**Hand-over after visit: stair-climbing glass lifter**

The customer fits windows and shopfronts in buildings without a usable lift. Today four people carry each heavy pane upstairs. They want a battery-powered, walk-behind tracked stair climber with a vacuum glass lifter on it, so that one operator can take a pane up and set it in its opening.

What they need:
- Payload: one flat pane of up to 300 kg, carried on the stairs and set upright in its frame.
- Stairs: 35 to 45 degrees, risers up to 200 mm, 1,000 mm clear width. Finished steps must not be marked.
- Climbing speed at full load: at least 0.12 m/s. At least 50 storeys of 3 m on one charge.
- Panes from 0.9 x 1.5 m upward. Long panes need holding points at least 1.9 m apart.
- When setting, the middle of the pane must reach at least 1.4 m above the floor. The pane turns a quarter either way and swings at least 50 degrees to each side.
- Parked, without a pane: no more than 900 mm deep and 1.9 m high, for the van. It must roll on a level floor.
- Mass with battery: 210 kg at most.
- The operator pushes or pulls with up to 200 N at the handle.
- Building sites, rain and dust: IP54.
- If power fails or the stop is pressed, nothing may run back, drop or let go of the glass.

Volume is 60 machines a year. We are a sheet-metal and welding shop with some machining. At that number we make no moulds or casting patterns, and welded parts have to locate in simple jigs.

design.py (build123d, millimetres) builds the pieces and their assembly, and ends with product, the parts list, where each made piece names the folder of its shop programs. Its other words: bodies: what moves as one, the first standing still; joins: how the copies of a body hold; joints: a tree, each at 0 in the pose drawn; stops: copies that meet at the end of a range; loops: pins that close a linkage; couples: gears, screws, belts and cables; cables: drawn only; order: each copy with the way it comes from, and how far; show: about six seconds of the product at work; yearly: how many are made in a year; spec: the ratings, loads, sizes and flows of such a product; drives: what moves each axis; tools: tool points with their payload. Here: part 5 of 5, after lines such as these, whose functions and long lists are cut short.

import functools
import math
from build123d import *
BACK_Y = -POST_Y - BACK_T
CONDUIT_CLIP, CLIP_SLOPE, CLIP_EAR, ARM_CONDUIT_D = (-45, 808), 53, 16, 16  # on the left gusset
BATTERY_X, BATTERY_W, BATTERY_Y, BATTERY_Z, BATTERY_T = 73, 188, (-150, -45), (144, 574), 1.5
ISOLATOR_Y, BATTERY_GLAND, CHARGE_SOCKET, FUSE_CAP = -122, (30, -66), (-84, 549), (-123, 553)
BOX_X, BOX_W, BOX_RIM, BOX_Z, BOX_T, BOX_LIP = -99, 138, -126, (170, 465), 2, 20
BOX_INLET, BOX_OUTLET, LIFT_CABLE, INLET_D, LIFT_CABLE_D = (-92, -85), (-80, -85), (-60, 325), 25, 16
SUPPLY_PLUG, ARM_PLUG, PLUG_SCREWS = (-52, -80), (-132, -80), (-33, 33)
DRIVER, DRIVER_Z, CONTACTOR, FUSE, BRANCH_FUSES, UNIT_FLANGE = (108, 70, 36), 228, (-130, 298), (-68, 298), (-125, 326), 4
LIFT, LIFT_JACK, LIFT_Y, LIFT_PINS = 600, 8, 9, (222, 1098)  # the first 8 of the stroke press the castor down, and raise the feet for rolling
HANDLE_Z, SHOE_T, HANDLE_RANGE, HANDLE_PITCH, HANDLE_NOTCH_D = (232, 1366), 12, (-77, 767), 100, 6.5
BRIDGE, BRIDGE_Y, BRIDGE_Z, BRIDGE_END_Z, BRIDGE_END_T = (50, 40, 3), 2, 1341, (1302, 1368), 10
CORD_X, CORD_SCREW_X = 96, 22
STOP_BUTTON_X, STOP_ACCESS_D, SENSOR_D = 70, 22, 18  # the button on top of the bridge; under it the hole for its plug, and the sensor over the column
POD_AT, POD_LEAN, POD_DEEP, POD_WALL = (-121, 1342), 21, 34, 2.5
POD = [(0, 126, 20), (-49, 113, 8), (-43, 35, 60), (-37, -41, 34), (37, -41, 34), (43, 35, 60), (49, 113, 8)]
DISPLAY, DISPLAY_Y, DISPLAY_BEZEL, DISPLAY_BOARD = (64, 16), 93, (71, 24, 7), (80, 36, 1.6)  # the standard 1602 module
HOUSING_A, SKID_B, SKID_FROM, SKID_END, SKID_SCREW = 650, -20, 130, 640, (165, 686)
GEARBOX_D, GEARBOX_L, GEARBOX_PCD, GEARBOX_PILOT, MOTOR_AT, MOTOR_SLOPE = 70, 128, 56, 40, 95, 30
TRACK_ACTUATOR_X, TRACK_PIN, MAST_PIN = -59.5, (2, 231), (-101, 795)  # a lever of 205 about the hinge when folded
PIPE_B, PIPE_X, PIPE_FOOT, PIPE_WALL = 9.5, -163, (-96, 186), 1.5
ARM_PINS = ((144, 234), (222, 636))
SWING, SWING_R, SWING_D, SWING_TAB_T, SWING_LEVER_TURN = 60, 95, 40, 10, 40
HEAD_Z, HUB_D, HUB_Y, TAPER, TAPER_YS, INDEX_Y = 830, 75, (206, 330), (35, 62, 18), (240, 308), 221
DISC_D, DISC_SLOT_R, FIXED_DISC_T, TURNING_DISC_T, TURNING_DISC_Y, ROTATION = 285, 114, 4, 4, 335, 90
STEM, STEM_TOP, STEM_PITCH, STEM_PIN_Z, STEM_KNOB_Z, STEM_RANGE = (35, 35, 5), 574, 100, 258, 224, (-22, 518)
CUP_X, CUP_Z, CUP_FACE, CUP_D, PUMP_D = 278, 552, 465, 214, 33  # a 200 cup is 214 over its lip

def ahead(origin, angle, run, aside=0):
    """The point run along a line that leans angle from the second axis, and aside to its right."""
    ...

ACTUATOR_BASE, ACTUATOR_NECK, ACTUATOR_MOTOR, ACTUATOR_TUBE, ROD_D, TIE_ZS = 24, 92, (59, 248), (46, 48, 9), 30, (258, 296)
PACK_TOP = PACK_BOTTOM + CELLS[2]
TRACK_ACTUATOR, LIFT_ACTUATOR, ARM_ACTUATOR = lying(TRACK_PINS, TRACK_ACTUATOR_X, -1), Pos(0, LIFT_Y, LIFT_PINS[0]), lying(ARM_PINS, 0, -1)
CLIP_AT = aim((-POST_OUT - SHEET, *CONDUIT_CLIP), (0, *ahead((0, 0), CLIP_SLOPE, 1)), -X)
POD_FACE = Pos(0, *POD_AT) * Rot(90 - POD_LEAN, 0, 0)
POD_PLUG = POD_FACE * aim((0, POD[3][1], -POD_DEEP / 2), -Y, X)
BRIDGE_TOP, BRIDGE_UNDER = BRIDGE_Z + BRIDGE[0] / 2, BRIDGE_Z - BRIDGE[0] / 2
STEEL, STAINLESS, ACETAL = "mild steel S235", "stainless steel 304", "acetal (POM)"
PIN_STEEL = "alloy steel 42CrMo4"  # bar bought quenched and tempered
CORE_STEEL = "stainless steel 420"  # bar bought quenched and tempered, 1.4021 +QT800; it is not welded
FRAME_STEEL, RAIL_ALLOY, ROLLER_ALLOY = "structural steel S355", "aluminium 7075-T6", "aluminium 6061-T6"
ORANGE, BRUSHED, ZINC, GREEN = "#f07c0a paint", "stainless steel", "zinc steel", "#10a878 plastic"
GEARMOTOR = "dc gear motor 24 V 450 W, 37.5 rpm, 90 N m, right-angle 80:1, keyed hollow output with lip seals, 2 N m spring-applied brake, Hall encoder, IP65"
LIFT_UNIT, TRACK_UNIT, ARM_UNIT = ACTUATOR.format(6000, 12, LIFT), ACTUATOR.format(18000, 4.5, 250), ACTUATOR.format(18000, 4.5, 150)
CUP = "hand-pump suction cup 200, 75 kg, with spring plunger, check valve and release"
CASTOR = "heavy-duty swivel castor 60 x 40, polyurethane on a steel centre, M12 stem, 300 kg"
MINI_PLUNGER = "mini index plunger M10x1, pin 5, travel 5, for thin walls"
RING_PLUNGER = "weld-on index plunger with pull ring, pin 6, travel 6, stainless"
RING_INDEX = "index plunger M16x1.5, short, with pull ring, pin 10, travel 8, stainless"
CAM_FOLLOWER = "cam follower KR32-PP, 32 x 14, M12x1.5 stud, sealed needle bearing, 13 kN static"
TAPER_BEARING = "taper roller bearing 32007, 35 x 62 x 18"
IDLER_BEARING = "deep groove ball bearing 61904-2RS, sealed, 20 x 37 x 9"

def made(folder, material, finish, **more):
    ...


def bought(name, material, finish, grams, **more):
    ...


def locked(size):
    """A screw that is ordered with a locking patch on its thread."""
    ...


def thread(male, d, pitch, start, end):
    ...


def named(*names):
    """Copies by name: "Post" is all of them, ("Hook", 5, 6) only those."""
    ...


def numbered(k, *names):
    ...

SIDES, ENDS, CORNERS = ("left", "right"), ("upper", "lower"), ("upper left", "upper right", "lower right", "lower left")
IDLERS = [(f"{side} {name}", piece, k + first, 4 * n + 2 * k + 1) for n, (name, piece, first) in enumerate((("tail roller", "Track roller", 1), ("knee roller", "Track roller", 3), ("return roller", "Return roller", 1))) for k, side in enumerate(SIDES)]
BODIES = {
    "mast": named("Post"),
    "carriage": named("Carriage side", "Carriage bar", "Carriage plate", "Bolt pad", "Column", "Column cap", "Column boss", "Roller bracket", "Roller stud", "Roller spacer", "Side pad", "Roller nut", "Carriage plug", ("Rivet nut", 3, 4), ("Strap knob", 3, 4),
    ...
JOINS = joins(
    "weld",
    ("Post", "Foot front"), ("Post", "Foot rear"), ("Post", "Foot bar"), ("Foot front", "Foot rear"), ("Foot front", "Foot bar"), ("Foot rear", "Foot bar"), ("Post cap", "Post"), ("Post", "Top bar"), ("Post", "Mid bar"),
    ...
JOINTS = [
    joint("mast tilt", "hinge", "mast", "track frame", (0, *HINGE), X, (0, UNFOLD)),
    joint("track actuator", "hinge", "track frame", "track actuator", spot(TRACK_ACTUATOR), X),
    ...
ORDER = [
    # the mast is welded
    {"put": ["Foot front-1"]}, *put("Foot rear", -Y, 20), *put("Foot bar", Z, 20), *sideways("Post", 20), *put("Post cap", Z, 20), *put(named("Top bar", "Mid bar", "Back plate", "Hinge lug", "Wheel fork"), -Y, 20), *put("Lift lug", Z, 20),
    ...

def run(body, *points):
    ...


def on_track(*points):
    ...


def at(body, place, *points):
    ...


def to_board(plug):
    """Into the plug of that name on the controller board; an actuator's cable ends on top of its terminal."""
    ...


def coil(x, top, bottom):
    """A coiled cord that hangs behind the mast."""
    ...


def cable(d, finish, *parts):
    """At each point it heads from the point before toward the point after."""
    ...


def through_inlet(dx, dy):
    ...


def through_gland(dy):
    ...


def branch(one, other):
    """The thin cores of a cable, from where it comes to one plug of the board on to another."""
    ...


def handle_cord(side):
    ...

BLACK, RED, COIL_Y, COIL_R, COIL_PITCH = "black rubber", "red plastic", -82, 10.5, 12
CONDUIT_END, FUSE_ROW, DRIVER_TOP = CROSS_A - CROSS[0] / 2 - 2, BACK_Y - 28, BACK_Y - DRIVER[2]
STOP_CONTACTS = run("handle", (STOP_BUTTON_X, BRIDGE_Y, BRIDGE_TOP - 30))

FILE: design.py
LOOM_START, LOOM_END = run("mast", (*BOX_OUTLET, BOX_Z[0] + 12)), on_track((PIPE_X, PIPE_B, HOUSING_A + 14))
# Supply: cell pack 24 V with its 100 A fuse > isolator > conduit and supply plug > main fuse 80 A > contactor > traction controller, on 10 mm2 leads.
# Branch fuses, on short 6 mm2 leads from those studs: 20 A behind the contactor for the actuator rail (12 A, one actuator at a time), from which the board fuses the brakes at 2 A;
#   and 2 A ahead of it for the logic, of which the board makes 5 V, 0.5 A for processor, potentiometers and pod, and 3.3 V for the three-axis inclinometer.
# Track motors (23 A rated, 50 A peak each): one controller channel each, two single 6 mm2 cores. Brakes (0.5 A each) and Hall encoders: one six-core cable a side, to the board's brake output
#   and the controller. These six cables of 4.5 make the loom of 14. The brakes lift only while the contactor is closed, the controller says ready, and the processor agrees.
# Track, lift and arm actuators (12 A, end switches inside): a reversing relay pair each, switched without current; one MOSFET ramps the current and limits it by a shunt.
#   Each has a cable of 9, with 2 x 2.5 mm2 and three cores for its potentiometer; the arm's goes through the arm plug and the conduit.
# Interlocks, wired on the board: the coil of the relay that raises the lift is fed through the bridge sensor. While the mast leans back less than 15, the tracks are out less than 11
#   and the castor is off the floor, comparators cut the relays that raise the lift, fold the tracks and tilt the arm out. The processor stops the same moves once the mast leans 2 forward.
# Stop button: each of its two NC contacts has a coiled cord to the board's stop plug; one feeds the contactor's coil, the other brakes and relays, so it cuts all drives and sets the brakes.
#   The processor reads it, and stays off until the pod's keys are let go and it is started anew. The bridge sensor's three cores share the left cord.
# Pod: display, keys and joystick on 5 V and a serial pair, through the middle coiled cord. Charge socket: through its 15 A fuse to the pack.
CABLES = [
    cable(5.5, RED, run("mast", (125, -122, PACK_TOP), (116, -122, 548), (BATTERY_X + 18, -122, 554))),
    cable(5.5, RED, run("mast", (BATTERY_X, -104, 552), (84, -86, 546)), through_gland(-3)),
    cable(5.5, BLACK, run("mast", (BATTERY_X + BATTERY_GLAND[0], BATTERY_GLAND[1] + 3, PACK_TOP)), through_gland(3)),
    cable(18, BLACK, through_gland(0)[1:], run("mast", (103, -60, 630), (80, -54, 696), (26, -54, 722), (-28, -60, 696), (SUPPLY_PLUG[0], -76, 625), (*SUPPLY_PLUG, BOX_Z[1] + 84))),
    cable(5.5, RED, run("mast", (SUPPLY_PLUG[0], SUPPLY_PLUG[1] - 4, BOX_Z[1]), (SUPPLY_PLUG[0], -86, 440), (-50, -96, 360), (FUSE[0] + 8, -80, FUSE[1] + 10), (FUSE[0] + 8, BACK_Y - 30, FUSE[1]))),
    cable(5.5, BLACK, run("mast", (SUPPLY_PLUG[0] + 4, SUPPLY_PLUG[1] + 2, BOX_Z[1]), (-44, -82, 440), (-42, -100, 400), (-42, -100, 290), (-56, -84, 254), (-56, DRIVER_TOP, 250))),
    cable(5.5, RED, run("mast", (FUSE[0] - 18, -46, FUSE[1]), (CONTACTOR[0] + 18, -46, CONTACTOR[1]))),
    cable(5.5, RED, run("mast", (CONTACTOR[0], -76, CONTACTOR[1] - 18), (CONTACTOR[0], -76, 264), (CONTACTOR[0], DRIVER_TOP, 250))),
    cable(3.5, RED, run("mast", (143, *CHARGE_SOCKET), (130, -100, 556), (139, *FUSE_CAP))),
    cable(3.5, RED, run("mast", (139, FUSE_CAP[0], FUSE_CAP[1] - 5), (130, -126, 542), (130, -126, PACK_TOP))),
    cable(3.5, BLACK, run("mast", (143, CHARGE_SOCKET[0] + 7, CHARGE_SOCKET[1]), (130, -77, 544), (126, -77, PACK_TOP))),
    # the branch fuses and the board
    cable(4.5, RED, run("mast", (FUSE[0] - 12, -48, FUSE[1] + 12), (-90, -48, 322), (BRANCH_FUSES[0] + 18, -48, BRANCH_FUSES[1]))),
    cable(4.5, RED, run("mast", (CONTACTOR[0] - 18, -66, CONTACTOR[1]), (-161, -57, 312), (BRANCH_FUSES[0] - 18, -48, BRANCH_FUSES[1]))),
    cable(4.5, RED, run("mast", (BRANCH_FUSES[0] - 12, FUSE_ROW, BRANCH_FUSES[1]), (-139, -76, 328)), to_board("power")),
    cable(4.5, BLACK, run("mast", (-145, DRIVER_TOP, 250), (-152, -96, 275), (-150, -98, 325)), to_board("power")),
    cable(4, RED, run("mast", (BRANCH_FUSES[0] + 8, FUSE_ROW, BRANCH_FUSES[1]), (-120, -86, 345), (-117, -88, 420)), to_board("logic")),
    cable(3, BLACK, run("mast", (CONTACTOR[0], -76, CONTACTOR[1] + 18), (-128, -86, 345), (-128, -86, 425)), to_board("contactor")),
    cable(4, BLACK, run("mast", (-99, DRIVER_TOP, 250), (-99, -104, 290), (-99, -104, 420)), to_board("driver")),
    *[branch(name, f"{name} pot") for name in ("track", "lift", "arm")], branch("stop", "bridge"),
    # the actuators
    cable(9, BLACK, to_board("lift")[::-1], run("mast", (-72, -82, 334), (LIFT_CABLE[0], -56, LIFT_CABLE[1]), (LIFT_CABLE[0], -20, LIFT_CABLE[1]), (-56, 4, 304), (-36, LIFT_Y, 285))),
    cable(9, BLACK, at("track actuator", TRACK_ACTUATOR, (48, 0, ACTUATOR_MOTOR[1]), (48, 0, ACTUATOR_MOTOR[1] + 70)), run("mast", (-104, -112, 650), (-98, -86, 610)), through_inlet(-4.5, 0), run("mast", (-106, -96, 400), (-113, -92, 360)), to_board("track")),
    cable(9, BLACK, to_board("arm")[::-1], run("mast", (-70, -108, 365), (-122, -110, 405), (*ARM_PLUG, 445), (*ARM_PLUG, BOX_Z[1]))),
    # the arm's conduit hangs from its clip in a loop of 750, and the lift takes its lower end from 570 to 240 away
    cable(ARM_CONDUIT_D, BLACK, run("mast", (*ARM_PLUG, BOX_Z[1] + 84), (-146, -86, 620), (-196, -104, 722)), at("mast", CLIP_AT, *[(ARM_CONDUIT_D / 2 + 2.5, 0, z) for z in (-26, -7, 7, 26)]), run("mast", (-216, 22, 812), (-226, 46, 745), (-222, 32, 610)),
          run("carriage", (-222, 104, 325), (-190, 132, 278), (-138, 150, 282)), at("arm actuator", ARM_ACTUATOR, (112, 0, 58), (92, 0, 58))),
    # the loom: conduit round the hinge, then the pipe up to the drive housing
    *[cable(4.5, BLACK, run("mast", (x, DRIVER_TOP, 215), ((x + BOX_OUTLET[0]) / 2, BOX_OUTLET[1], 204)), LOOM_START) for x in (-116, -104, -92, -68, -56)],
    cable(3, BLACK, to_board("brakes")[::-1], run("mast", (-150, -100, 436), (-156, -112, 400), (-156, -112, 330), (-154, -112, 250), (-104, -100, 204)), LOOM_START),
    cable(20, BLACK, LOOM_START, run("mast", (*BOX_OUTLET, BOX_Z[0] - 20), (-66, -72, 84), (-42, -112, 38), (-44, -168, 84)), on_track((PIPE_FOOT[0] + 8, PIPE_B, 120), (PIPE_FOOT[0], PIPE_B, CONDUIT_END - 12), (PIPE_FOOT[0], PIPE_B, CONDUIT_END))),
    cable(14, BLACK, on_track(*[(x, PIPE_B, a) for x, a in ((PIPE_FOOT[0], CONDUIT_END), (PIPE_FOOT[0], 176), (-98, 187), (-106, 196), (-120, 210), (-150, 240), (PIPE_X, 272), (PIPE_X, 300), (PIPE_X, 460))]), LOOM_END),
    *[cable(4.5, BLACK, LOOM_END, on_track((-160 + x, 20, 700), (-150 + x, 66, 735), (-124, 80 + x, 747))) for x in (-2.5, 2.5)],
    *[cable(4.5, BLACK, LOOM_END, on_track((-136, 2 + b, 676), (-30, 2 + b, 672), (16, 56 + b, 725), (48, 80 + b, 747))) for b in (-2.5, 2.5)],
    cable(4.5, BLACK, LOOM_END, on_track((-140, 22, 672), (-100, 32, 668), (-86, 44, 685))),
    cable(4.5, BLACK, LOOM_END, on_track((-130, 12, 666), (60, 24, 664), (86, 44, 685))),
    # handle and pod
    cable(4, BLACK, STOP_CONTACTS, run("handle", (60, 8, BRIDGE_Z - 16), (24, 15, BRIDGE_Z - 12), (-40, 15, BRIDGE_Z - 8)), handle_cord(-1), coil(-CORD_X, 1160, 690), run("mast", (-84, -72, 600)), through_inlet(3, 4.6), to_board("stop")),
    cable(3, BLACK, run("handle", (-SENSOR_D / 2, BRIDGE_Y, BRIDGE_UNDER + 24), (-40, 6, BRIDGE_Z - 2)), handle_cord(-1)[:3]),
    cable(3.5, BLACK, STOP_CONTACTS, run("handle", (STOP_BUTTON_X + 7, 6, BRIDGE_Z - 15)), handle_cord(1), coil(CORD_X, 1110, 640), run("mast", (70, -88, 606), (-50, -102, 596), (-82, -94, 556)), through_inlet(3, -4.6), to_board("stop")),
    cable(3.5, BLACK, at("pod", POD_PLUG, (0, 0, 30), (0, 0, 60)), run("mast", (4, -196, 1150), (8, -198, 1085), (16, -150, 1030)), coil(20, 1010, 730), run("mast", (-10, -92, 680), (-70, -96, 610)), through_inlet(6, 0), to_board("pod")),
    cable(3, BLACK, at("pod", POD_FACE, (0, POD[3][1] + 9, -POD_DEEP / 2), (14, -16, -22), (18, 40, -21), (10, DISPLAY_Y - 10, -POD_WALL - 8.6))),
    cable(3, BLACK, at("pod", POD_FACE, (0, 0, -18), (-4, 20, -22), (-10, 60, -22), (-10, DISPLAY_Y - 10, -POD_WALL - 8.6))),
    cable(1, BLACK, at("pod", POD_FACE, (0, 44, 0), (0, 47, -6), (0, DISPLAY_Y - DISPLAY_BOARD[1] / 2, -10))),
]

product = {
    "name": "Tracked stair-climbing glass lifter",
    "yearly": 60,
    "pieces": {
        "Post": made("post", FRAME_STEEL, ORANGE),
        "Post cap": made("post_cap", STEEL, ORANGE),
        "Foot front": made("foot_front", STEEL, ORANGE),
        "Foot rear": made("foot_rear", STEEL, ORANGE),
        "Foot bar": made("foot_bar", STEEL, ORANGE),
        "Top bar": made("top_bar", STEEL, ORANGE),
        "Mid bar": made("mid_bar", STEEL, ORANGE),
        "Top cheek": made("top_cheek", STEEL, ORANGE),
        "Gusset": made("gusset", STEEL, ORANGE),
        "Mast lug": made("mast_lug", STEEL, ORANGE),
        "Lift lug": made("lift_lug", STEEL, ORANGE),
        "Hinge lug": made("hinge_lug", STEEL, ORANGE),
        "Wheel fork": made("wheel_fork", STEEL, ORANGE),
        "Hook": made("hook", STEEL, ORANGE),
        "Lever boss": made("lever_boss", STEEL, ORANGE),
        "Low grip": made("low_grip", STEEL, ORANGE),
        "Low cradle": made("low_cradle", STEEL, ORANGE),
        "Back plate": made("back_plate", STEEL, ORANGE),
        "Box top": made("box_top", STEEL, ORANGE),
        "Box bottom": made("box_bottom", STEEL, ORANGE),
        "Box side": made("box_side", STEEL, ORANGE),
        "Box cover": made("box_cover", STEEL, ORANGE),
        "Lid gasket": bought("self-adhesive gasket frame 7 x 3, closed-cell EPDM foam", "foam", "black rubber", 3),
        "Lid spacer": bought("spacer washer 4.3 x 8 x 2, nylon", "pa6", "black plastic", 0.1),
        "Battery hook": made("battery_hook", STEEL, ORANGE),
        "Rail": made("rail", RAIL_ALLOY, "aluminium"),
        "Rail screw": locked("ISO7380 M6x12"),
        "Rail pin": bought("slotted spring pin ISO 8752 8 x 12", "spring steel", "blackened spring steel", 2.9),
        "Hole plug": bought("push-in blanking plug for an 11 hole, silicone", "silicone", "white rubber", 0.3),
        "Conduit clip": bought("rubber-lined conduit clamp 16, with one ear for M5", "zinc steel", "black rubber", 9),
        "Clip screw": locked("ISO7380 M5x8"),
        "Handle stop screw": locked("ISO7380 M6x6"),
        "Post foot": bought("tube foot 50 x 30, rubber", "rubber", "black rubber", 22),
        "Rivet nut": bought("blind rivet nut M6, flat head, sheet 0.5-3, steel", "zinc steel", "zinc steel", 4.28, threads=[thread(False, 6, 1, -7.5, -14)]),
        "Strap knob": bought("strap knob 18, M6 x 16 stud", "pa6 and steel", "black plastic", 8, threads=[thread(True, 6, 1, 0, -16)]),
        "Low grip foam": bought("slit foam grip sleeve 20 x 26, self-adhesive", "foam", "black rubber", 14),
        "Wheel": bought("transport wheel 125 x 38 for a 15 axle, rubber on a black nylon centre, 250 kg", "rubber on pa6", "black rubber", 380),
        "Wheel tube": made("wheel_tube", STAINLESS, BRUSHED),
        "Wheel bolt": {"bought": "ISO4017 M12x75"},
        "Wheel nut": {"bought": "ISO7040 M12"},
        "Hinge bush": bought("flanged bronze bush 16 x 18 x 12, self-lubricating", "phosphor bronze", "bronze", 7),
        "Hinge pin": made("hinge_pin", PIN_STEEL, ZINC),
        "Hinge circlip": bought("circlip DIN 471 for a 16 shaft", "spring steel", "blackened spring steel", 0.9, flexible=True),
        "Handle lever": bought("clamp lever with M8x50 stud, 63 long", "zinc and steel", "black paint", 85, threads=[thread(True, 8, 1.25, 0, -50)]),
        "Handle plunger body": bought(MINI_PLUNGER, "zinc steel", "zinc steel", 7, threads=[thread(True, 10, 1, 0, -3)]),
        "Handle plunger": bought(MINI_PLUNGER, "steel pin with a pa6 knob", "black plastic", 8),
        "Board": made("board", "FR4", "green"),
        "Standoff": bought("hexagon standoff M3 x 10, male and female", "brass", "brass", 2, threads=[thread(True, 3, 0.5, 0, -4), thread(False, 3, 0.5, 10, 3)]),
        "Board screw": {"bought": "ISO4762 M3x6"},
        "Traction driver": bought("two-channel MOSFET motor controller 24 V, 120 A peak in all, with encoder inputs and a ready output, on a cooling plate", "aluminium and FR4", "black anodised aluminium", 420),
        "Contactor": bought("main contactor 24 V coil 4 W, 100 A dc", "pa6 and copper", "black plastic", 210),
        "Main fuse": bought("fuse holder with strip fuse 80 A, 32 V", "pa6 and copper", "black plastic", 45),
        "Branch fuses": bought("fuse block, 2 separate ways, with mini blade fuses 20 A and 2 A, 32 V", "pa6 and copper", "black plastic", 30),
        "Unit screw": {"bought": "ISO4762 M4x8"},
        "Box screw": {"bought": "TAPPING 4.2x13"},

        "Inlet grommet": bought("rubber grommet 25 x 19 x 2", "rubber", "black rubber", 2.5),
        "Outlet grommet": bought("rubber grommet 30 x 24 x 2", "rubber", "black rubber", 3),
        "Lift grommet": bought("rubber grommet 16 x 10 x 5", "rubber", "black rubber", 1.4),
        "Supply plug": bought("industrial connector, 2 poles 100 A, bulkhead base with its gasket and keyed hood, IP65", "pa6 and copper", "black plastic", 150),
        "Arm plug": bought("industrial connector 10 A size, 6 poles 16 A, bulkhead base with its gasket and keyed hood, IP65", "pa6 and copper", "black plastic", 120),
        "Plug screw": {"bought": "TAPPING 4.2x13"},
        "Battery shell": made("battery_shell", STAINLESS, BRUSHED),
        "Battery tray": made("battery_tray", STAINLESS, BRUSHED),
        "Battery stud": made("battery_stud", STAINLESS, BRUSHED),
        "Cell pack": bought("lithium-ion pack 24 V 55 Ah in a hard case, with protection board, thermistor and 100 A fuse", "lithium cells", "blue plastic", 6400),
        "Foam collar": bought("die-cut collar, self-adhesive polyethylene foam", "foam", "black rubber", 12),
        "Foam block": bought("die-cut block, self-adhesive polyethylene foam", "foam", "black rubber", 7),
        "Tray seal": bought("self-adhesive gasket frame 3 x 3, EPDM foam", "foam", "black rubber", 1),
        "Catch pad": bought("self-adhesive pad 50 x 50 x 16, EPDM foam", "foam", "black rubber", 6),
        "Battery screw": {"bought": "TAPPING 4.2x9.5"},
        "Battery handle": bought("sprung chest handle 76, stainless", "stainless steel 304", "stainless steel", 70),
        "Battery handle screw": {"bought": "TAPPING 4.2x6.5"},
        "Isolator": bought("battery isolator switch 24 V 100 A, M22x1 neck", "pa6 and copper", "black plastic", 80, threads=[thread(True, 22, 1, -1.5, 6.5)]),
        "Panel nut": bought("panel nut M22x1, 27 across flats, 5 high", "brass", "chrome", 10, threads=[thread(False, 22, 1, 0, 5)]),
        "Isolator key": bought("push-in isolator key", "pa6", "#e8690f plastic", 8),
        "Battery gland": bought("strain-relief grommet 20 x 12 x 1.5", "rubber", "black rubber", 3),
        "Charge socket": bought("keyed charging socket, 2 poles 50 A, push-in, with panel seal and sealed contacts, IP65", "pc and copper", "dark grey plastic", 30),
        "Charge fuse": bought("panel fuse holder with 15 A fuse, M16x1 neck", "pa6 and copper", "black plastic", 10, threads=[thread(True, 16, 1, 0, -10)]),
        "Holder nut": bought("panel nut M16x1, 19 across flats, 3 high", "brass", "chrome", 3, threads=[thread(False, 16, 1, 0, 3)]),
        "Carriage side": made("carriage_side", FRAME_STEEL, ORANGE),
        "Carriage bar": made("carriage_bar", STEEL, ORANGE),
        "Carriage plate": made("carriage_plate", STEEL, ORANGE),
        "Bolt pad": made("bolt_pad", STEEL, ORANGE),
        "Column": made("column", FRAME_STEEL, ORANGE),
        "Column cap": made("column_cap", STEEL, ORANGE),
        "Column boss": made("column_boss", STEEL, ORANGE),
        "Roller bracket": made("roller_bracket", STEEL, ORANGE),
        "Roller spacer": bought("spacer washer 12.2 x 23 x 3, steel", "steel", "zinc steel", 7),
        "Side pad": made("side_pad", ACETAL, "white plastic"),
        "Roller nut": {"bought": "ISO4032 M12x1.5"},
        "Roller stud": bought(CAM_FOLLOWER, "bearing steel 100Cr6", "ground steel", 55, threads=[thread(True, 12, 1.5, -11, -25)]),
        "Roller outer": bought(CAM_FOLLOWER, "bearing steel 100Cr6", "ground steel", 48),
        "Carriage plug": bought("tube end plug 40 x 30", "polyethylene", "black plastic", 7),
        "Lift actuator motor": bought(LIFT_UNIT, "aluminium, steel and copper", "dark grey paint", 3000),
        "Lift actuator tube": bought(LIFT_UNIT, "aluminium", "aluminium", 2300),
        "Lift actuator rod": bought(LIFT_UNIT, "hard-chromed steel", "chrome", 2000),
        "Track actuator motor": bought(TRACK_UNIT, "aluminium, steel and copper", "dark grey paint", 3400),
        "Track actuator tube": bought(TRACK_UNIT, "aluminium", "aluminium", 1600),
        "Track actuator rod": bought(TRACK_UNIT, "hard-chromed steel", "chrome", 1300),
        "Tie": bought("cable tie 3.6 x 200, nylon, 180 N", "pa6", "black plastic", 1, flexible=True),
        "Arm actuator motor": bought(ARM_UNIT, "aluminium, steel and copper", "dark grey paint", 3400),
        "Arm actuator tube": bought(ARM_UNIT, "aluminium", "aluminium", 1200),
        "Arm actuator rod": bought(ARM_UNIT, "hard-chromed steel", "chrome", 1000),
        "Actuator pin": made("actuator_pin", PIN_STEEL, ZINC),
        "Column pin": made("column_pin", PIN_STEEL, ZINC),
        "Pin circlip": bought("circlip DIN 471 for a 12 shaft", "spring steel", "blackened spring steel", 0.6, flexible=True),
        "Handle post": made("handle_post", "aluminium 6063-T6", "aluminium"),
        "Handle shoe": made("handle_shoe", ACETAL, "white plastic"),
        "Shoe washer": {"bought": "ISO7089 M6"},
        "Shoe screw": {"bought": "ISO4762 M6x25"},
        "Bridge": made("bridge", STEEL, ORANGE, threads=[{"male": False, "d": d, "pitch": 1, "from": [side * BRIDGE[0] / 2, 0, x], "to": [side * (BRIDGE[0] / 2 - BRIDGE[2]), 0, x]} for d, side, x in ((16, -1, STOP_BUTTON_X), (SENSOR_D, 1, 0))]),
        "Bridge end": made("bridge_end", STEEL, ORANGE),
        "Bridge cheek": made("bridge_cheek", STEEL, ORANGE),
        "Bridge screw": locked("ISO10642 M6x35"),
        "Cheek pin": bought("slotted spring pin ISO 8752 5 x 24", "spring steel", "blackened spring steel", 2.3),
        "Cord grommet": bought("strain-relief grommet 12 x 4 x 3", "rubber", "black rubber", 1),
        "Cord guard": made("cord_guard", STEEL, ORANGE),
        "Guard screw": locked("ISO7380 M3x6"),
        "Bow boss": made("bow_boss", STEEL, ORANGE),
        "Top grip": made("top_grip", STEEL, ORANGE),
        "Pod cradle": made("pod_cradle", STEEL, ORANGE),
        "Top grip foam": bought("slit foam grip sleeve 20 x 26, self-adhesive", "foam", "black rubber", 14),
        "Stop button": bought("emergency stop button 16 mm, 29 mm head, twist release, 2 NC on a plug, M16x1 neck, IP65", "pa6", "red plastic", 18, threads=[thread(True, 16, 1, 0, -10)]),
        "Access cap": bought("push-in blanking cap for a 22 hole, rubber", "rubber", "black rubber", 1),
        "Bridge sensor": bought("photoelectric proximity switch M18x1, 24 V, background suppression at 100 mm, PNP 200 mA on while clear, side lead, IP67", "pa6", "black plastic", 14, threads=[thread(True, 18, 1, 0, -20)]),
        "Pod shell": made("pod_shell", "PA12", ORANGE),
        "Pod back": made("pod_back", "PA12", ORANGE),
        "Pod gasket": bought("die-cut gasket 1.5, self-adhesive EPDM foam", "foam", "black rubber", 0.3),
        "Pod screw": {"bought": "TAPPING 2.9x9.5"},
        "Pod stud": bought("grooved rubber grommet 14 x 8 with a steel sleeve 4.3", "rubber", "black rubber", 1.2),
        "Cradle screw": {"bought": "TAPPING 4.2x16"},
        "Display": bought("LCD module 1602, 80 x 36, 5 V, with a front window and a serial keypad and joystick interface", "glass and FR4", "#6f8a45 plastic", 35),
        "Keypad": bought("membrane keypad, 6 keys, self-adhesive, 5 V", "polyester", "black plastic", 5),
        "Joystick": bought("proportional two-axis Hall thumb joystick 5 V, M22x1 neck", "pa6", "black plastic", 20, threads=[thread(True, 22, 1, 0, -12)]),
        "Pod plug": bought("circular connector GX12, 4 poles, keyed, socket and plug", "zinc", "chrome", 18, threads=[thread(True, 12, 1, 0, -9)]),
        "Socket nut": bought("panel nut M12x1, 14 across flats, 2.5 high", "brass", "chrome", 1.2, threads=[thread(False, 12, 1, 0, 2.5)]),
        "Bow": made("bow", STAINLESS, BRUSHED),
        "Bow eye": made("bow_eye", STAINLESS, BRUSHED),
        "Bow foam": bought("slit foam grip sleeve 20 x 26, self-adhesive", "foam", "black rubber", 22),
        "Bow cradle": made("bow_cradle", STAINLESS, BRUSHED),
        "Bow saddle": made("bow_saddle", STAINLESS, BRUSHED),
        "Saddle nut": bought("hexagon weld nut DIN 929 M6, stainless", "stainless steel 304", "stainless steel", 3, threads=[thread(False, 6, 1, 0, 5)]),
        "Cradle knob": bought("knurled knob 18, M6 x 16 stud", "pa6 and steel", "black plastic", 8, threads=[thread(True, 6, 1, 0, -16)]),
        "Serrated plate": bought("weld-on serrated locking plate 27 x 8.2, 48 teeth, stainless", "stainless steel 304", "stainless steel", 14),
        "Bow washer": {"bought": "ISO7089 M8"},
        "Bow lever": bought("clamp lever with M8x25 stud, 78 long", "zinc and steel", "black paint", 135, threads=[thread(True, 8, 1.25, 0, -25)]),
        "Left beam": made("left_beam", STEEL, ORANGE),
        "Right beam": made("right_beam", STEEL, ORANGE),
        "Left guard": made("left_guard", STEEL, ORANGE),
        "Right guard": made("right_guard", STEEL, ORANGE),
        "Housing side": made("housing_side", STEEL, ORANGE),
        "Guard end": made("guard_end", STEEL, ORANGE),
        "Housing": made("housing", STEEL, ORANGE),
        "Nose cap": made("nose_cap", STEEL, ORANGE),
        "Louvre cover": made("louvre_cover", STEEL, ORANGE),
        "Skid plate": made("skid_plate", STAINLESS, BRUSHED),
        "Cap screw": {"bought": "TAPPING 4.2x9.5"},
        "Cover screw": locked("ISO7380 M4x8"),
        "Skid screw": locked("ISO7380 M4x8"),
        "Tension block": made("tension_block", STEEL, ORANGE),
        "Tension screw": {"bought": "ISO4017 M6x50"},
        "Tension nut": {"bought": "ISO4035 M6"},
        "Long strip": made("long_strip", "HDPE", GREEN),
        "Short strip": made("short_strip", "HDPE", GREEN),
        "Strip screw": {"bought": "TAPPING 4.2x19"},
        "Left nose plate": made("left_nose_plate", STAINLESS, BRUSHED),
        "Right nose plate": made("right_nose_plate", STAINLESS, BRUSHED),
        "Nose nut": bought("weld-on cage nut M6, floating 1 each way", "mild steel", "bright steel", 3, threads=[thread(False, 6, 1, 0, 5)]),
        "Nose screw": locked("ISO10642 M6x16"),
        "Nose pin": bought("slotted spring pin ISO 8752 5 x 8", "spring steel", "blackened spring steel", 0.8),
        "Left knee plate": made("left_knee_plate", STAINLESS, BRUSHED),
        "Right knee plate": made("right_knee_plate", STAINLESS, BRUSHED),
        "Knee screw": locked("ISO10642 M6x16"),
        "Cross axle": made("cross_axle", STAINLESS, BRUSHED),
        "Tail axle": made("tail_axle", STAINLESS, BRUSHED),
        "Tail disc": made("tail_disc", STAINLESS, BRUSHED),
        "Tail screw": locked("ISO7380 M8x16"),
        "Track roller": made("track_roller", ROLLER_ALLOY, "aluminium"),
        "Return roller": made("return_roller", ROLLER_ALLOY, "aluminium"),
        "Idler inner": bought(IDLER_BEARING, "bearing steel 100Cr6", "ground steel", 13),
        "Idler outer": bought(IDLER_BEARING, "bearing steel 100Cr6", "ground steel", 24),
        "Idler sleeve": made("idler_sleeve", STAINLESS, BRUSHED),
        "Gearbox": bought(GEARMOTOR, "aluminium and steel", "aluminium", 2300, threads=[{**thread(False, 5, 0.8, 0, -12), "from": [*spot, 0], "to": [*spot, -12]} for spot in (ahead((0, 0), 60 * k, GEARBOX_PCD / 2) for k in range(6))]),
        "Gearbox output": bought(GEARMOTOR, "steel", "ground steel", 230),
        "Track motor": bought(GEARMOTOR, "steel and copper", "black paint", 2900),
        "Track brake": bought(GEARMOTOR, "steel and copper", "zinc steel", 600),
        "Gearbox screw": locked("ISO7380 M5x12"),
        "Drive shaft": made("drive_shaft", "steel C45", "blackened steel"),
        "Drive pulley": made("drive_pulley", ROLLER_ALLOY, "aluminium"),
        "Key": bought("parallel key DIN6885 A 8 x 7 x 50, steel C45", "steel C45", "bright steel", 21),
        "Nose inner": {"bought": "BEARING 6003"},
        "Nose outer": {"bought": "BEARING 6003"},
        "Belt": bought("endless toothed track belt HTD 14M, 148 teeth, 70 wide, corded, with non-marking cleats", "rubber", "#66757b rubber", 1900),
        "Sector plate": made("sector_plate", STAINLESS, BRUSHED),
        "Crossmember": made("crossmember", STAINLESS, BRUSHED),
        "Socket": made("socket", STAINLESS, BRUSHED),
        "Track lug": made("track_lug", STAINLESS, BRUSHED),
        "Cable pipe": made("cable_pipe", STAINLESS, BRUSHED),
        "Loom grommet": bought("push-in conduit end bush 18 x 16, rubber", "rubber", "black rubber", 2),
        "Sector bolt": locked("ISO7380 M10x20"),
        "Sector nut": bought("hexagon weld nut DIN 929 M10", "mild steel", "bright steel", 11, threads=[thread(False, 10, 1.5, 0, 8)]),
        "Arm base": made("arm_base", STAINLESS, BRUSHED),
        "Arm post": made("arm_post", STAINLESS, BRUSHED),
        "Post hook": made("post_hook", STAINLESS, BRUSHED),
        "Arm foot": made("arm_foot", STAINLESS, BRUSHED),
        "Pivot eye": made("pivot_eye", STAINLESS, BRUSHED),
        "Foot lug": made("foot_lug", STAINLESS, BRUSHED),
        "Base bolt": locked("ISO7380 M10x20"),
        "Hook screw": locked("ISO7380 M8x12"),
        "Castor head": bought(CASTOR, "zinc steel", "zinc steel", 150, threads=[thread(True, 12, 1.75, 0, 15)]),
        "Castor nut": bought("hexagon weld nut DIN 929 M12, stainless", "stainless steel 304", "stainless steel", 14, threads=[thread(False, 12, 1.75, 0, 10)]),
        "Castor fork": bought(CASTOR, "zinc steel", "zinc steel", 260),
        "Castor wheel": bought(CASTOR, "polyurethane on steel", "#b9772c plastic", 380),
        "Arm bush": bought("flanged bush 25 x 28 x 11.5, bronze-backed PTFE, 140 MPa", "phosphor bronze", "bronze", 17),
        "Arm pin": made("arm_pin", STAINLESS, BRUSHED),
        "Arm washer": bought("shaft end washer 10.5 x 35 x 3", "stainless steel 304", "stainless steel", 21),
        "Arm pin screw": locked("ISO4017 M10x20"),
        "Arm set screw": locked("ISO4026 M8x10"),
        "Arm fork": made("arm_fork", STAINLESS, BRUSHED),
        "Arm tube": made("arm_tube", STAINLESS, BRUSHED),
        "Arm lug": made("arm_lug", STAINLESS, BRUSHED),
        "Swing spindle": made("swing_spindle", STAINLESS, BRUSHED),
        "Quadrant": made("quadrant", STAINLESS, BRUSHED),
        "Swing sleeve": made("swing_sleeve", STAINLESS, BRUSHED),
        "Swing bush": made("swing_bush", "phosphor bronze", "bronze"),
        "Swing tab": made("swing_tab", STAINLESS, BRUSHED),
        "Swing plunger body": bought(RING_INDEX, "stainless steel", "stainless steel", 32, threads=[thread(True, 16, 1.5, 0, -20)]),
        "Swing plunger": bought(RING_INDEX, "stainless steel", "stainless steel", 30),
        "Plunger nut": {"bought": "ISO4035 M16x1.5"},
        "Swing bolt": bought("carriage bolt M12 x 40, DIN 603, class 8.8, zinc plated", "zinc steel", "zinc steel", 58, threads=[thread(True, 12, 1.75, -12, -40)]),
        "Swing lining": bought("friction washer 17.5 x 32 x 2, sintered bronze brake lining", "phosphor bronze", "bronze", 8),
        "Swing washer": {"bought": "ISO7089 M12"},
        "Swing lever": bought("clamp lever with M12 tapped hub, 108 long", "zinc and steel", "black paint", 210, threads=[thread(False, 12, 1.75, 0, 22)]),
        "Grease nipple": bought("straight cone lubricator M6x1, 7 across flats", "zinc steel", "zinc steel", 3, threads=[thread(True, 6, 1, 0, -5.5)]),
        "Hub": made("hub", STAINLESS, BRUSHED),
        "Index disc": made("index_disc", STAINLESS, BRUSHED),
        "Fixed disc": made("fixed_disc", STAINLESS, BRUSHED),
        "Turning disc": made("turning_disc", STAINLESS, BRUSHED),
        "Yoke flange": made("yoke_flange", STAINLESS, BRUSHED),
        "Rotation spindle": made("rotation_spindle", STAINLESS, BRUSHED, threads=[thread(True, 35, 1.5, 22, 32)]),
        "Taper cup": bought(TAPER_BEARING, "bearing steel 100Cr6", "ground steel", 75),
        "Taper cone": bought(TAPER_BEARING, "bearing steel 100Cr6", "ground steel", 150),
        "Lock nut": bought("self-locking bearing nut KM7, M35 x 1.5", "steel", "zinc steel", 55, threads=[thread(False, 35, 1.5, 0, 8)]),
        "Hub cap": bought("rubber end cover 62", "rubber", "black rubber", 18),
        "Spindle washer": bought("shaft end washer 8.4 x 28 x 3", "stainless steel 304", "stainless steel", 13),
        "Spindle screw": locked("ISO7380 M8x16"),
        "Index boss": bought("weld-in threaded sleeve M16x1.5, 22 x 18, stainless", "stainless steel 304", "stainless steel", 27, threads=[thread(False, 16, 1.5, 0, -18)]),
        "Hub plunger body": bought(RING_INDEX, "stainless steel", "stainless steel", 32, threads=[thread(True, 16, 1.5, 0, -20)]),
        "Hub plunger": bought(RING_INDEX, "stainless steel", "stainless steel", 30),
        "Lever washer": {"bought": "ISO7089 M10"},
        "Disc lever": bought("clamp lever with M10x20 stud, 92 long", "zinc and steel", "black paint", 160, threads=[thread(True, 10, 1.5, 0, -20)]),
        "Disc washer": bought("friction washer 10.5 x 24 x 1, brass", "brass", "brass", 3),
        "Yoke tube": made("yoke_tube", STAINLESS, BRUSHED),
        "Yoke bar": made("yoke_bar", STAINLESS, BRUSHED),
        "Yoke screw": locked("ISO4762 M12x20"),
        "Yoke eye": made("yoke_eye", STAINLESS, BRUSHED),
        "Yoke stop nut": bought("hexagon weld nut DIN 929 M8, stainless", "stainless steel 304", "stainless steel", 6, threads=[thread(False, 8, 1.25, 0, 6.5)]),
        "Yoke stop screw": {"bought": "ISO7380 M8x14"},
        "Knob boss": made("knob_boss", STAINLESS, BRUSHED),
        "Star knob": bought("star knob 50, M10x25 stud, DIN 6336", "pa6, glass-filled, and steel", "black plastic", 60, threads=[thread(True, 10, 1.5, 0, -25)]),
        "Ring plunger body": bought(RING_PLUNGER, "stainless steel 304", "stainless steel", 16),
        "Ring plunger": bought(RING_PLUNGER, "stainless steel 304", "stainless steel", 9),
        "Stem": made("stem", STAINLESS, BRUSHED),
        "Stem core": made("stem_core", CORE_STEEL, BRUSHED),
        "Stem cap": made("stem_cap", STAINLESS, BRUSHED),
        "Core pin": bought("slotted spring pin ISO 8752 10 x 35, stainless A2", "stainless spring steel 301", "stainless steel", 13),
        "Eye bolt": bought("eye bolt M6, 75 kg, steel C15E", "forged steel C15E", "#e8690f paint", 25, threads=[thread(True, 6, 1, 0, -10)]),
        "Cross sleeve": made("cross_sleeve", STAINLESS, BRUSHED),
        "Cup arm": made("cup_arm", STAINLESS, BRUSHED),
        "Cup bracket": made("cup_bracket", STAINLESS, BRUSHED),
        "Cup cheek": made("cup_cheek", STAINLESS, BRUSHED),
        "Cup bolt": {"bought": "ISO4762 M5x75"},
        "Cup spacer": bought("spacer tube 5.3 x 8 x 62, stainless", "stainless steel 304", "stainless steel", 14),
        "Cup nut": {"bought": "ISO7040 M5"},
        "Cup pad": bought(CUP, "rubber", "dark grey rubber", 520),
        "Cup filter": bought(CUP, "polyethylene", "white plastic", 0.2),
        "Cup body": bought(CUP, "aluminium", "aluminium", 430),
        "Cup pump": bought(CUP, "pa6", "#1560d0 plastic", 110),
        "Cup plunger": bought(CUP, "pa6", "#1560d0 plastic", 25),
    },
    "bodies": BODIES,
    "joins": JOINS,
    "joints": JOINTS,
    "loops": [
        {"between": ["track rod", "mast"], "at": [TRACK_ACTUATOR_X, *MAST_PIN], "axis": [1, 0, 0]},
        {"between": ["arm rod", "arm"], "at": [0, *ARM_PINS[1]], "axis": [1, 0, 0]},
    ],
    "couples": [{"follows": name, "drive": f"{name.split()[0]} track", "between": [f"Drive pulley-{2 - k % 2}", f"{piece}-{k}"], "belt": f"Belt-{2 - k % 2}", "crossed": piece == "Return roller"} for name, piece, k, _ in IDLERS],  # the return rollers run on the back of a belt that is not crossed
    "stops": [
        *[{"joint": "side swing", "at": side * SWING, "between": ["Swing bolt-1", "Quadrant-1"]} for side in (-1, 1)],
        *[{"joint": "pane rotation", "at": side * ROTATION, "between": ["Disc lever-1", "Fixed disc-1"]} for side in (-1, 1)],
        *[{"joint": f"{end} tee", "at": STEM_RANGE[0], "between": [f"Stem-{k}", f"Yoke tube-{k}"]} for k, end in enumerate(ENDS, 1)],
        *[{"joint": f"{end} tee", "at": STEM_RANGE[1], "between": [f"Stem core-{k}", f"Yoke stop screw-{k}"]} for k, end in enumerate(ENDS, 1)],
        {"joint": "handle", "at": HANDLE_RANGE[0], "between": ["Bridge end-2", "Post cap-2"]},
        {"joint": "handle", "at": HANDLE_RANGE[1], "between": ["Handle shoe-2", "Handle stop screw-2"]},
    ],
    "drives": [
        *[{"joint": f"{side} track", "by": numbered(k, "Gearbox", "Gearbox output"), "rated": 90, "peak": 190, "speed": 225, "brake": True} for k, side in enumerate(SIDES, 1)],
        # the three actuators hold by their self-locking screws
        {"joint": "mast tilt", "by": ["Track actuator tube-1", "Track actuator rod-1"], "rated": 3650, "peak": 3650, "speed": 0.9},
        {"joint": "lift", "by": ["Lift actuator tube-1", "Lift actuator rod-1"], "rated": 6000, "peak": 6000, "speed": 12},
        {"joint": "arm tilt", "by": ["Arm actuator tube-1", "Arm actuator rod-1"], "rated": 2860, "peak": 2860, "speed": 1.5},
    ],
    # Load chart. On the tracks, with mast and pane leaning back: 300; stairs of 45 are climbed folded, with the lift up.
    # On flat tracks, with the pane tilted upright: 65 with the lift down, 150 at 300, and 300 from 500 up. Upright on wheels and castor: 75, with the lift down.
    # Not released yet: above 225 nothing makes up for a leaking cup until the four further cups are in, and the stairs still need the tail skids and the landing leg.
    "tools": [{"on": "Yoke tube-1", "at": [0, CUP_FACE, HEAD_Z], "payload_kg": 300}],
    "cables": CABLES,
    "order": ORDER,
    "show": [
        {"move": {"left handle pin": 5, "right handle pin": 5, "hub pin": 8, "swing pin": 8}, "seconds": 0.2},
        {"move": {"arm tilt": 25, "handle": 600}, "seconds": 1.2},
        {"move": {"pane rotation": 90}, "seconds": 1},
        {"move": {"side swing": 30}, "seconds": 0.8},
        {"move": {"arm tilt": 0, "side swing": 0, "mast tilt": 12, "left track": 360, "right track": 360}, "seconds": 1.4},
        {"move": {"lift": 500, "left track": 720, "right track": 720}, "seconds": 1.6},
    ],
    "spec": {"grams": 198000, "volts": 24, "ip": 54, "loads": [{"on": copy, "newtons": 736, "way": [0, 0, -1]} for copy in named("Cup pad")]},
}
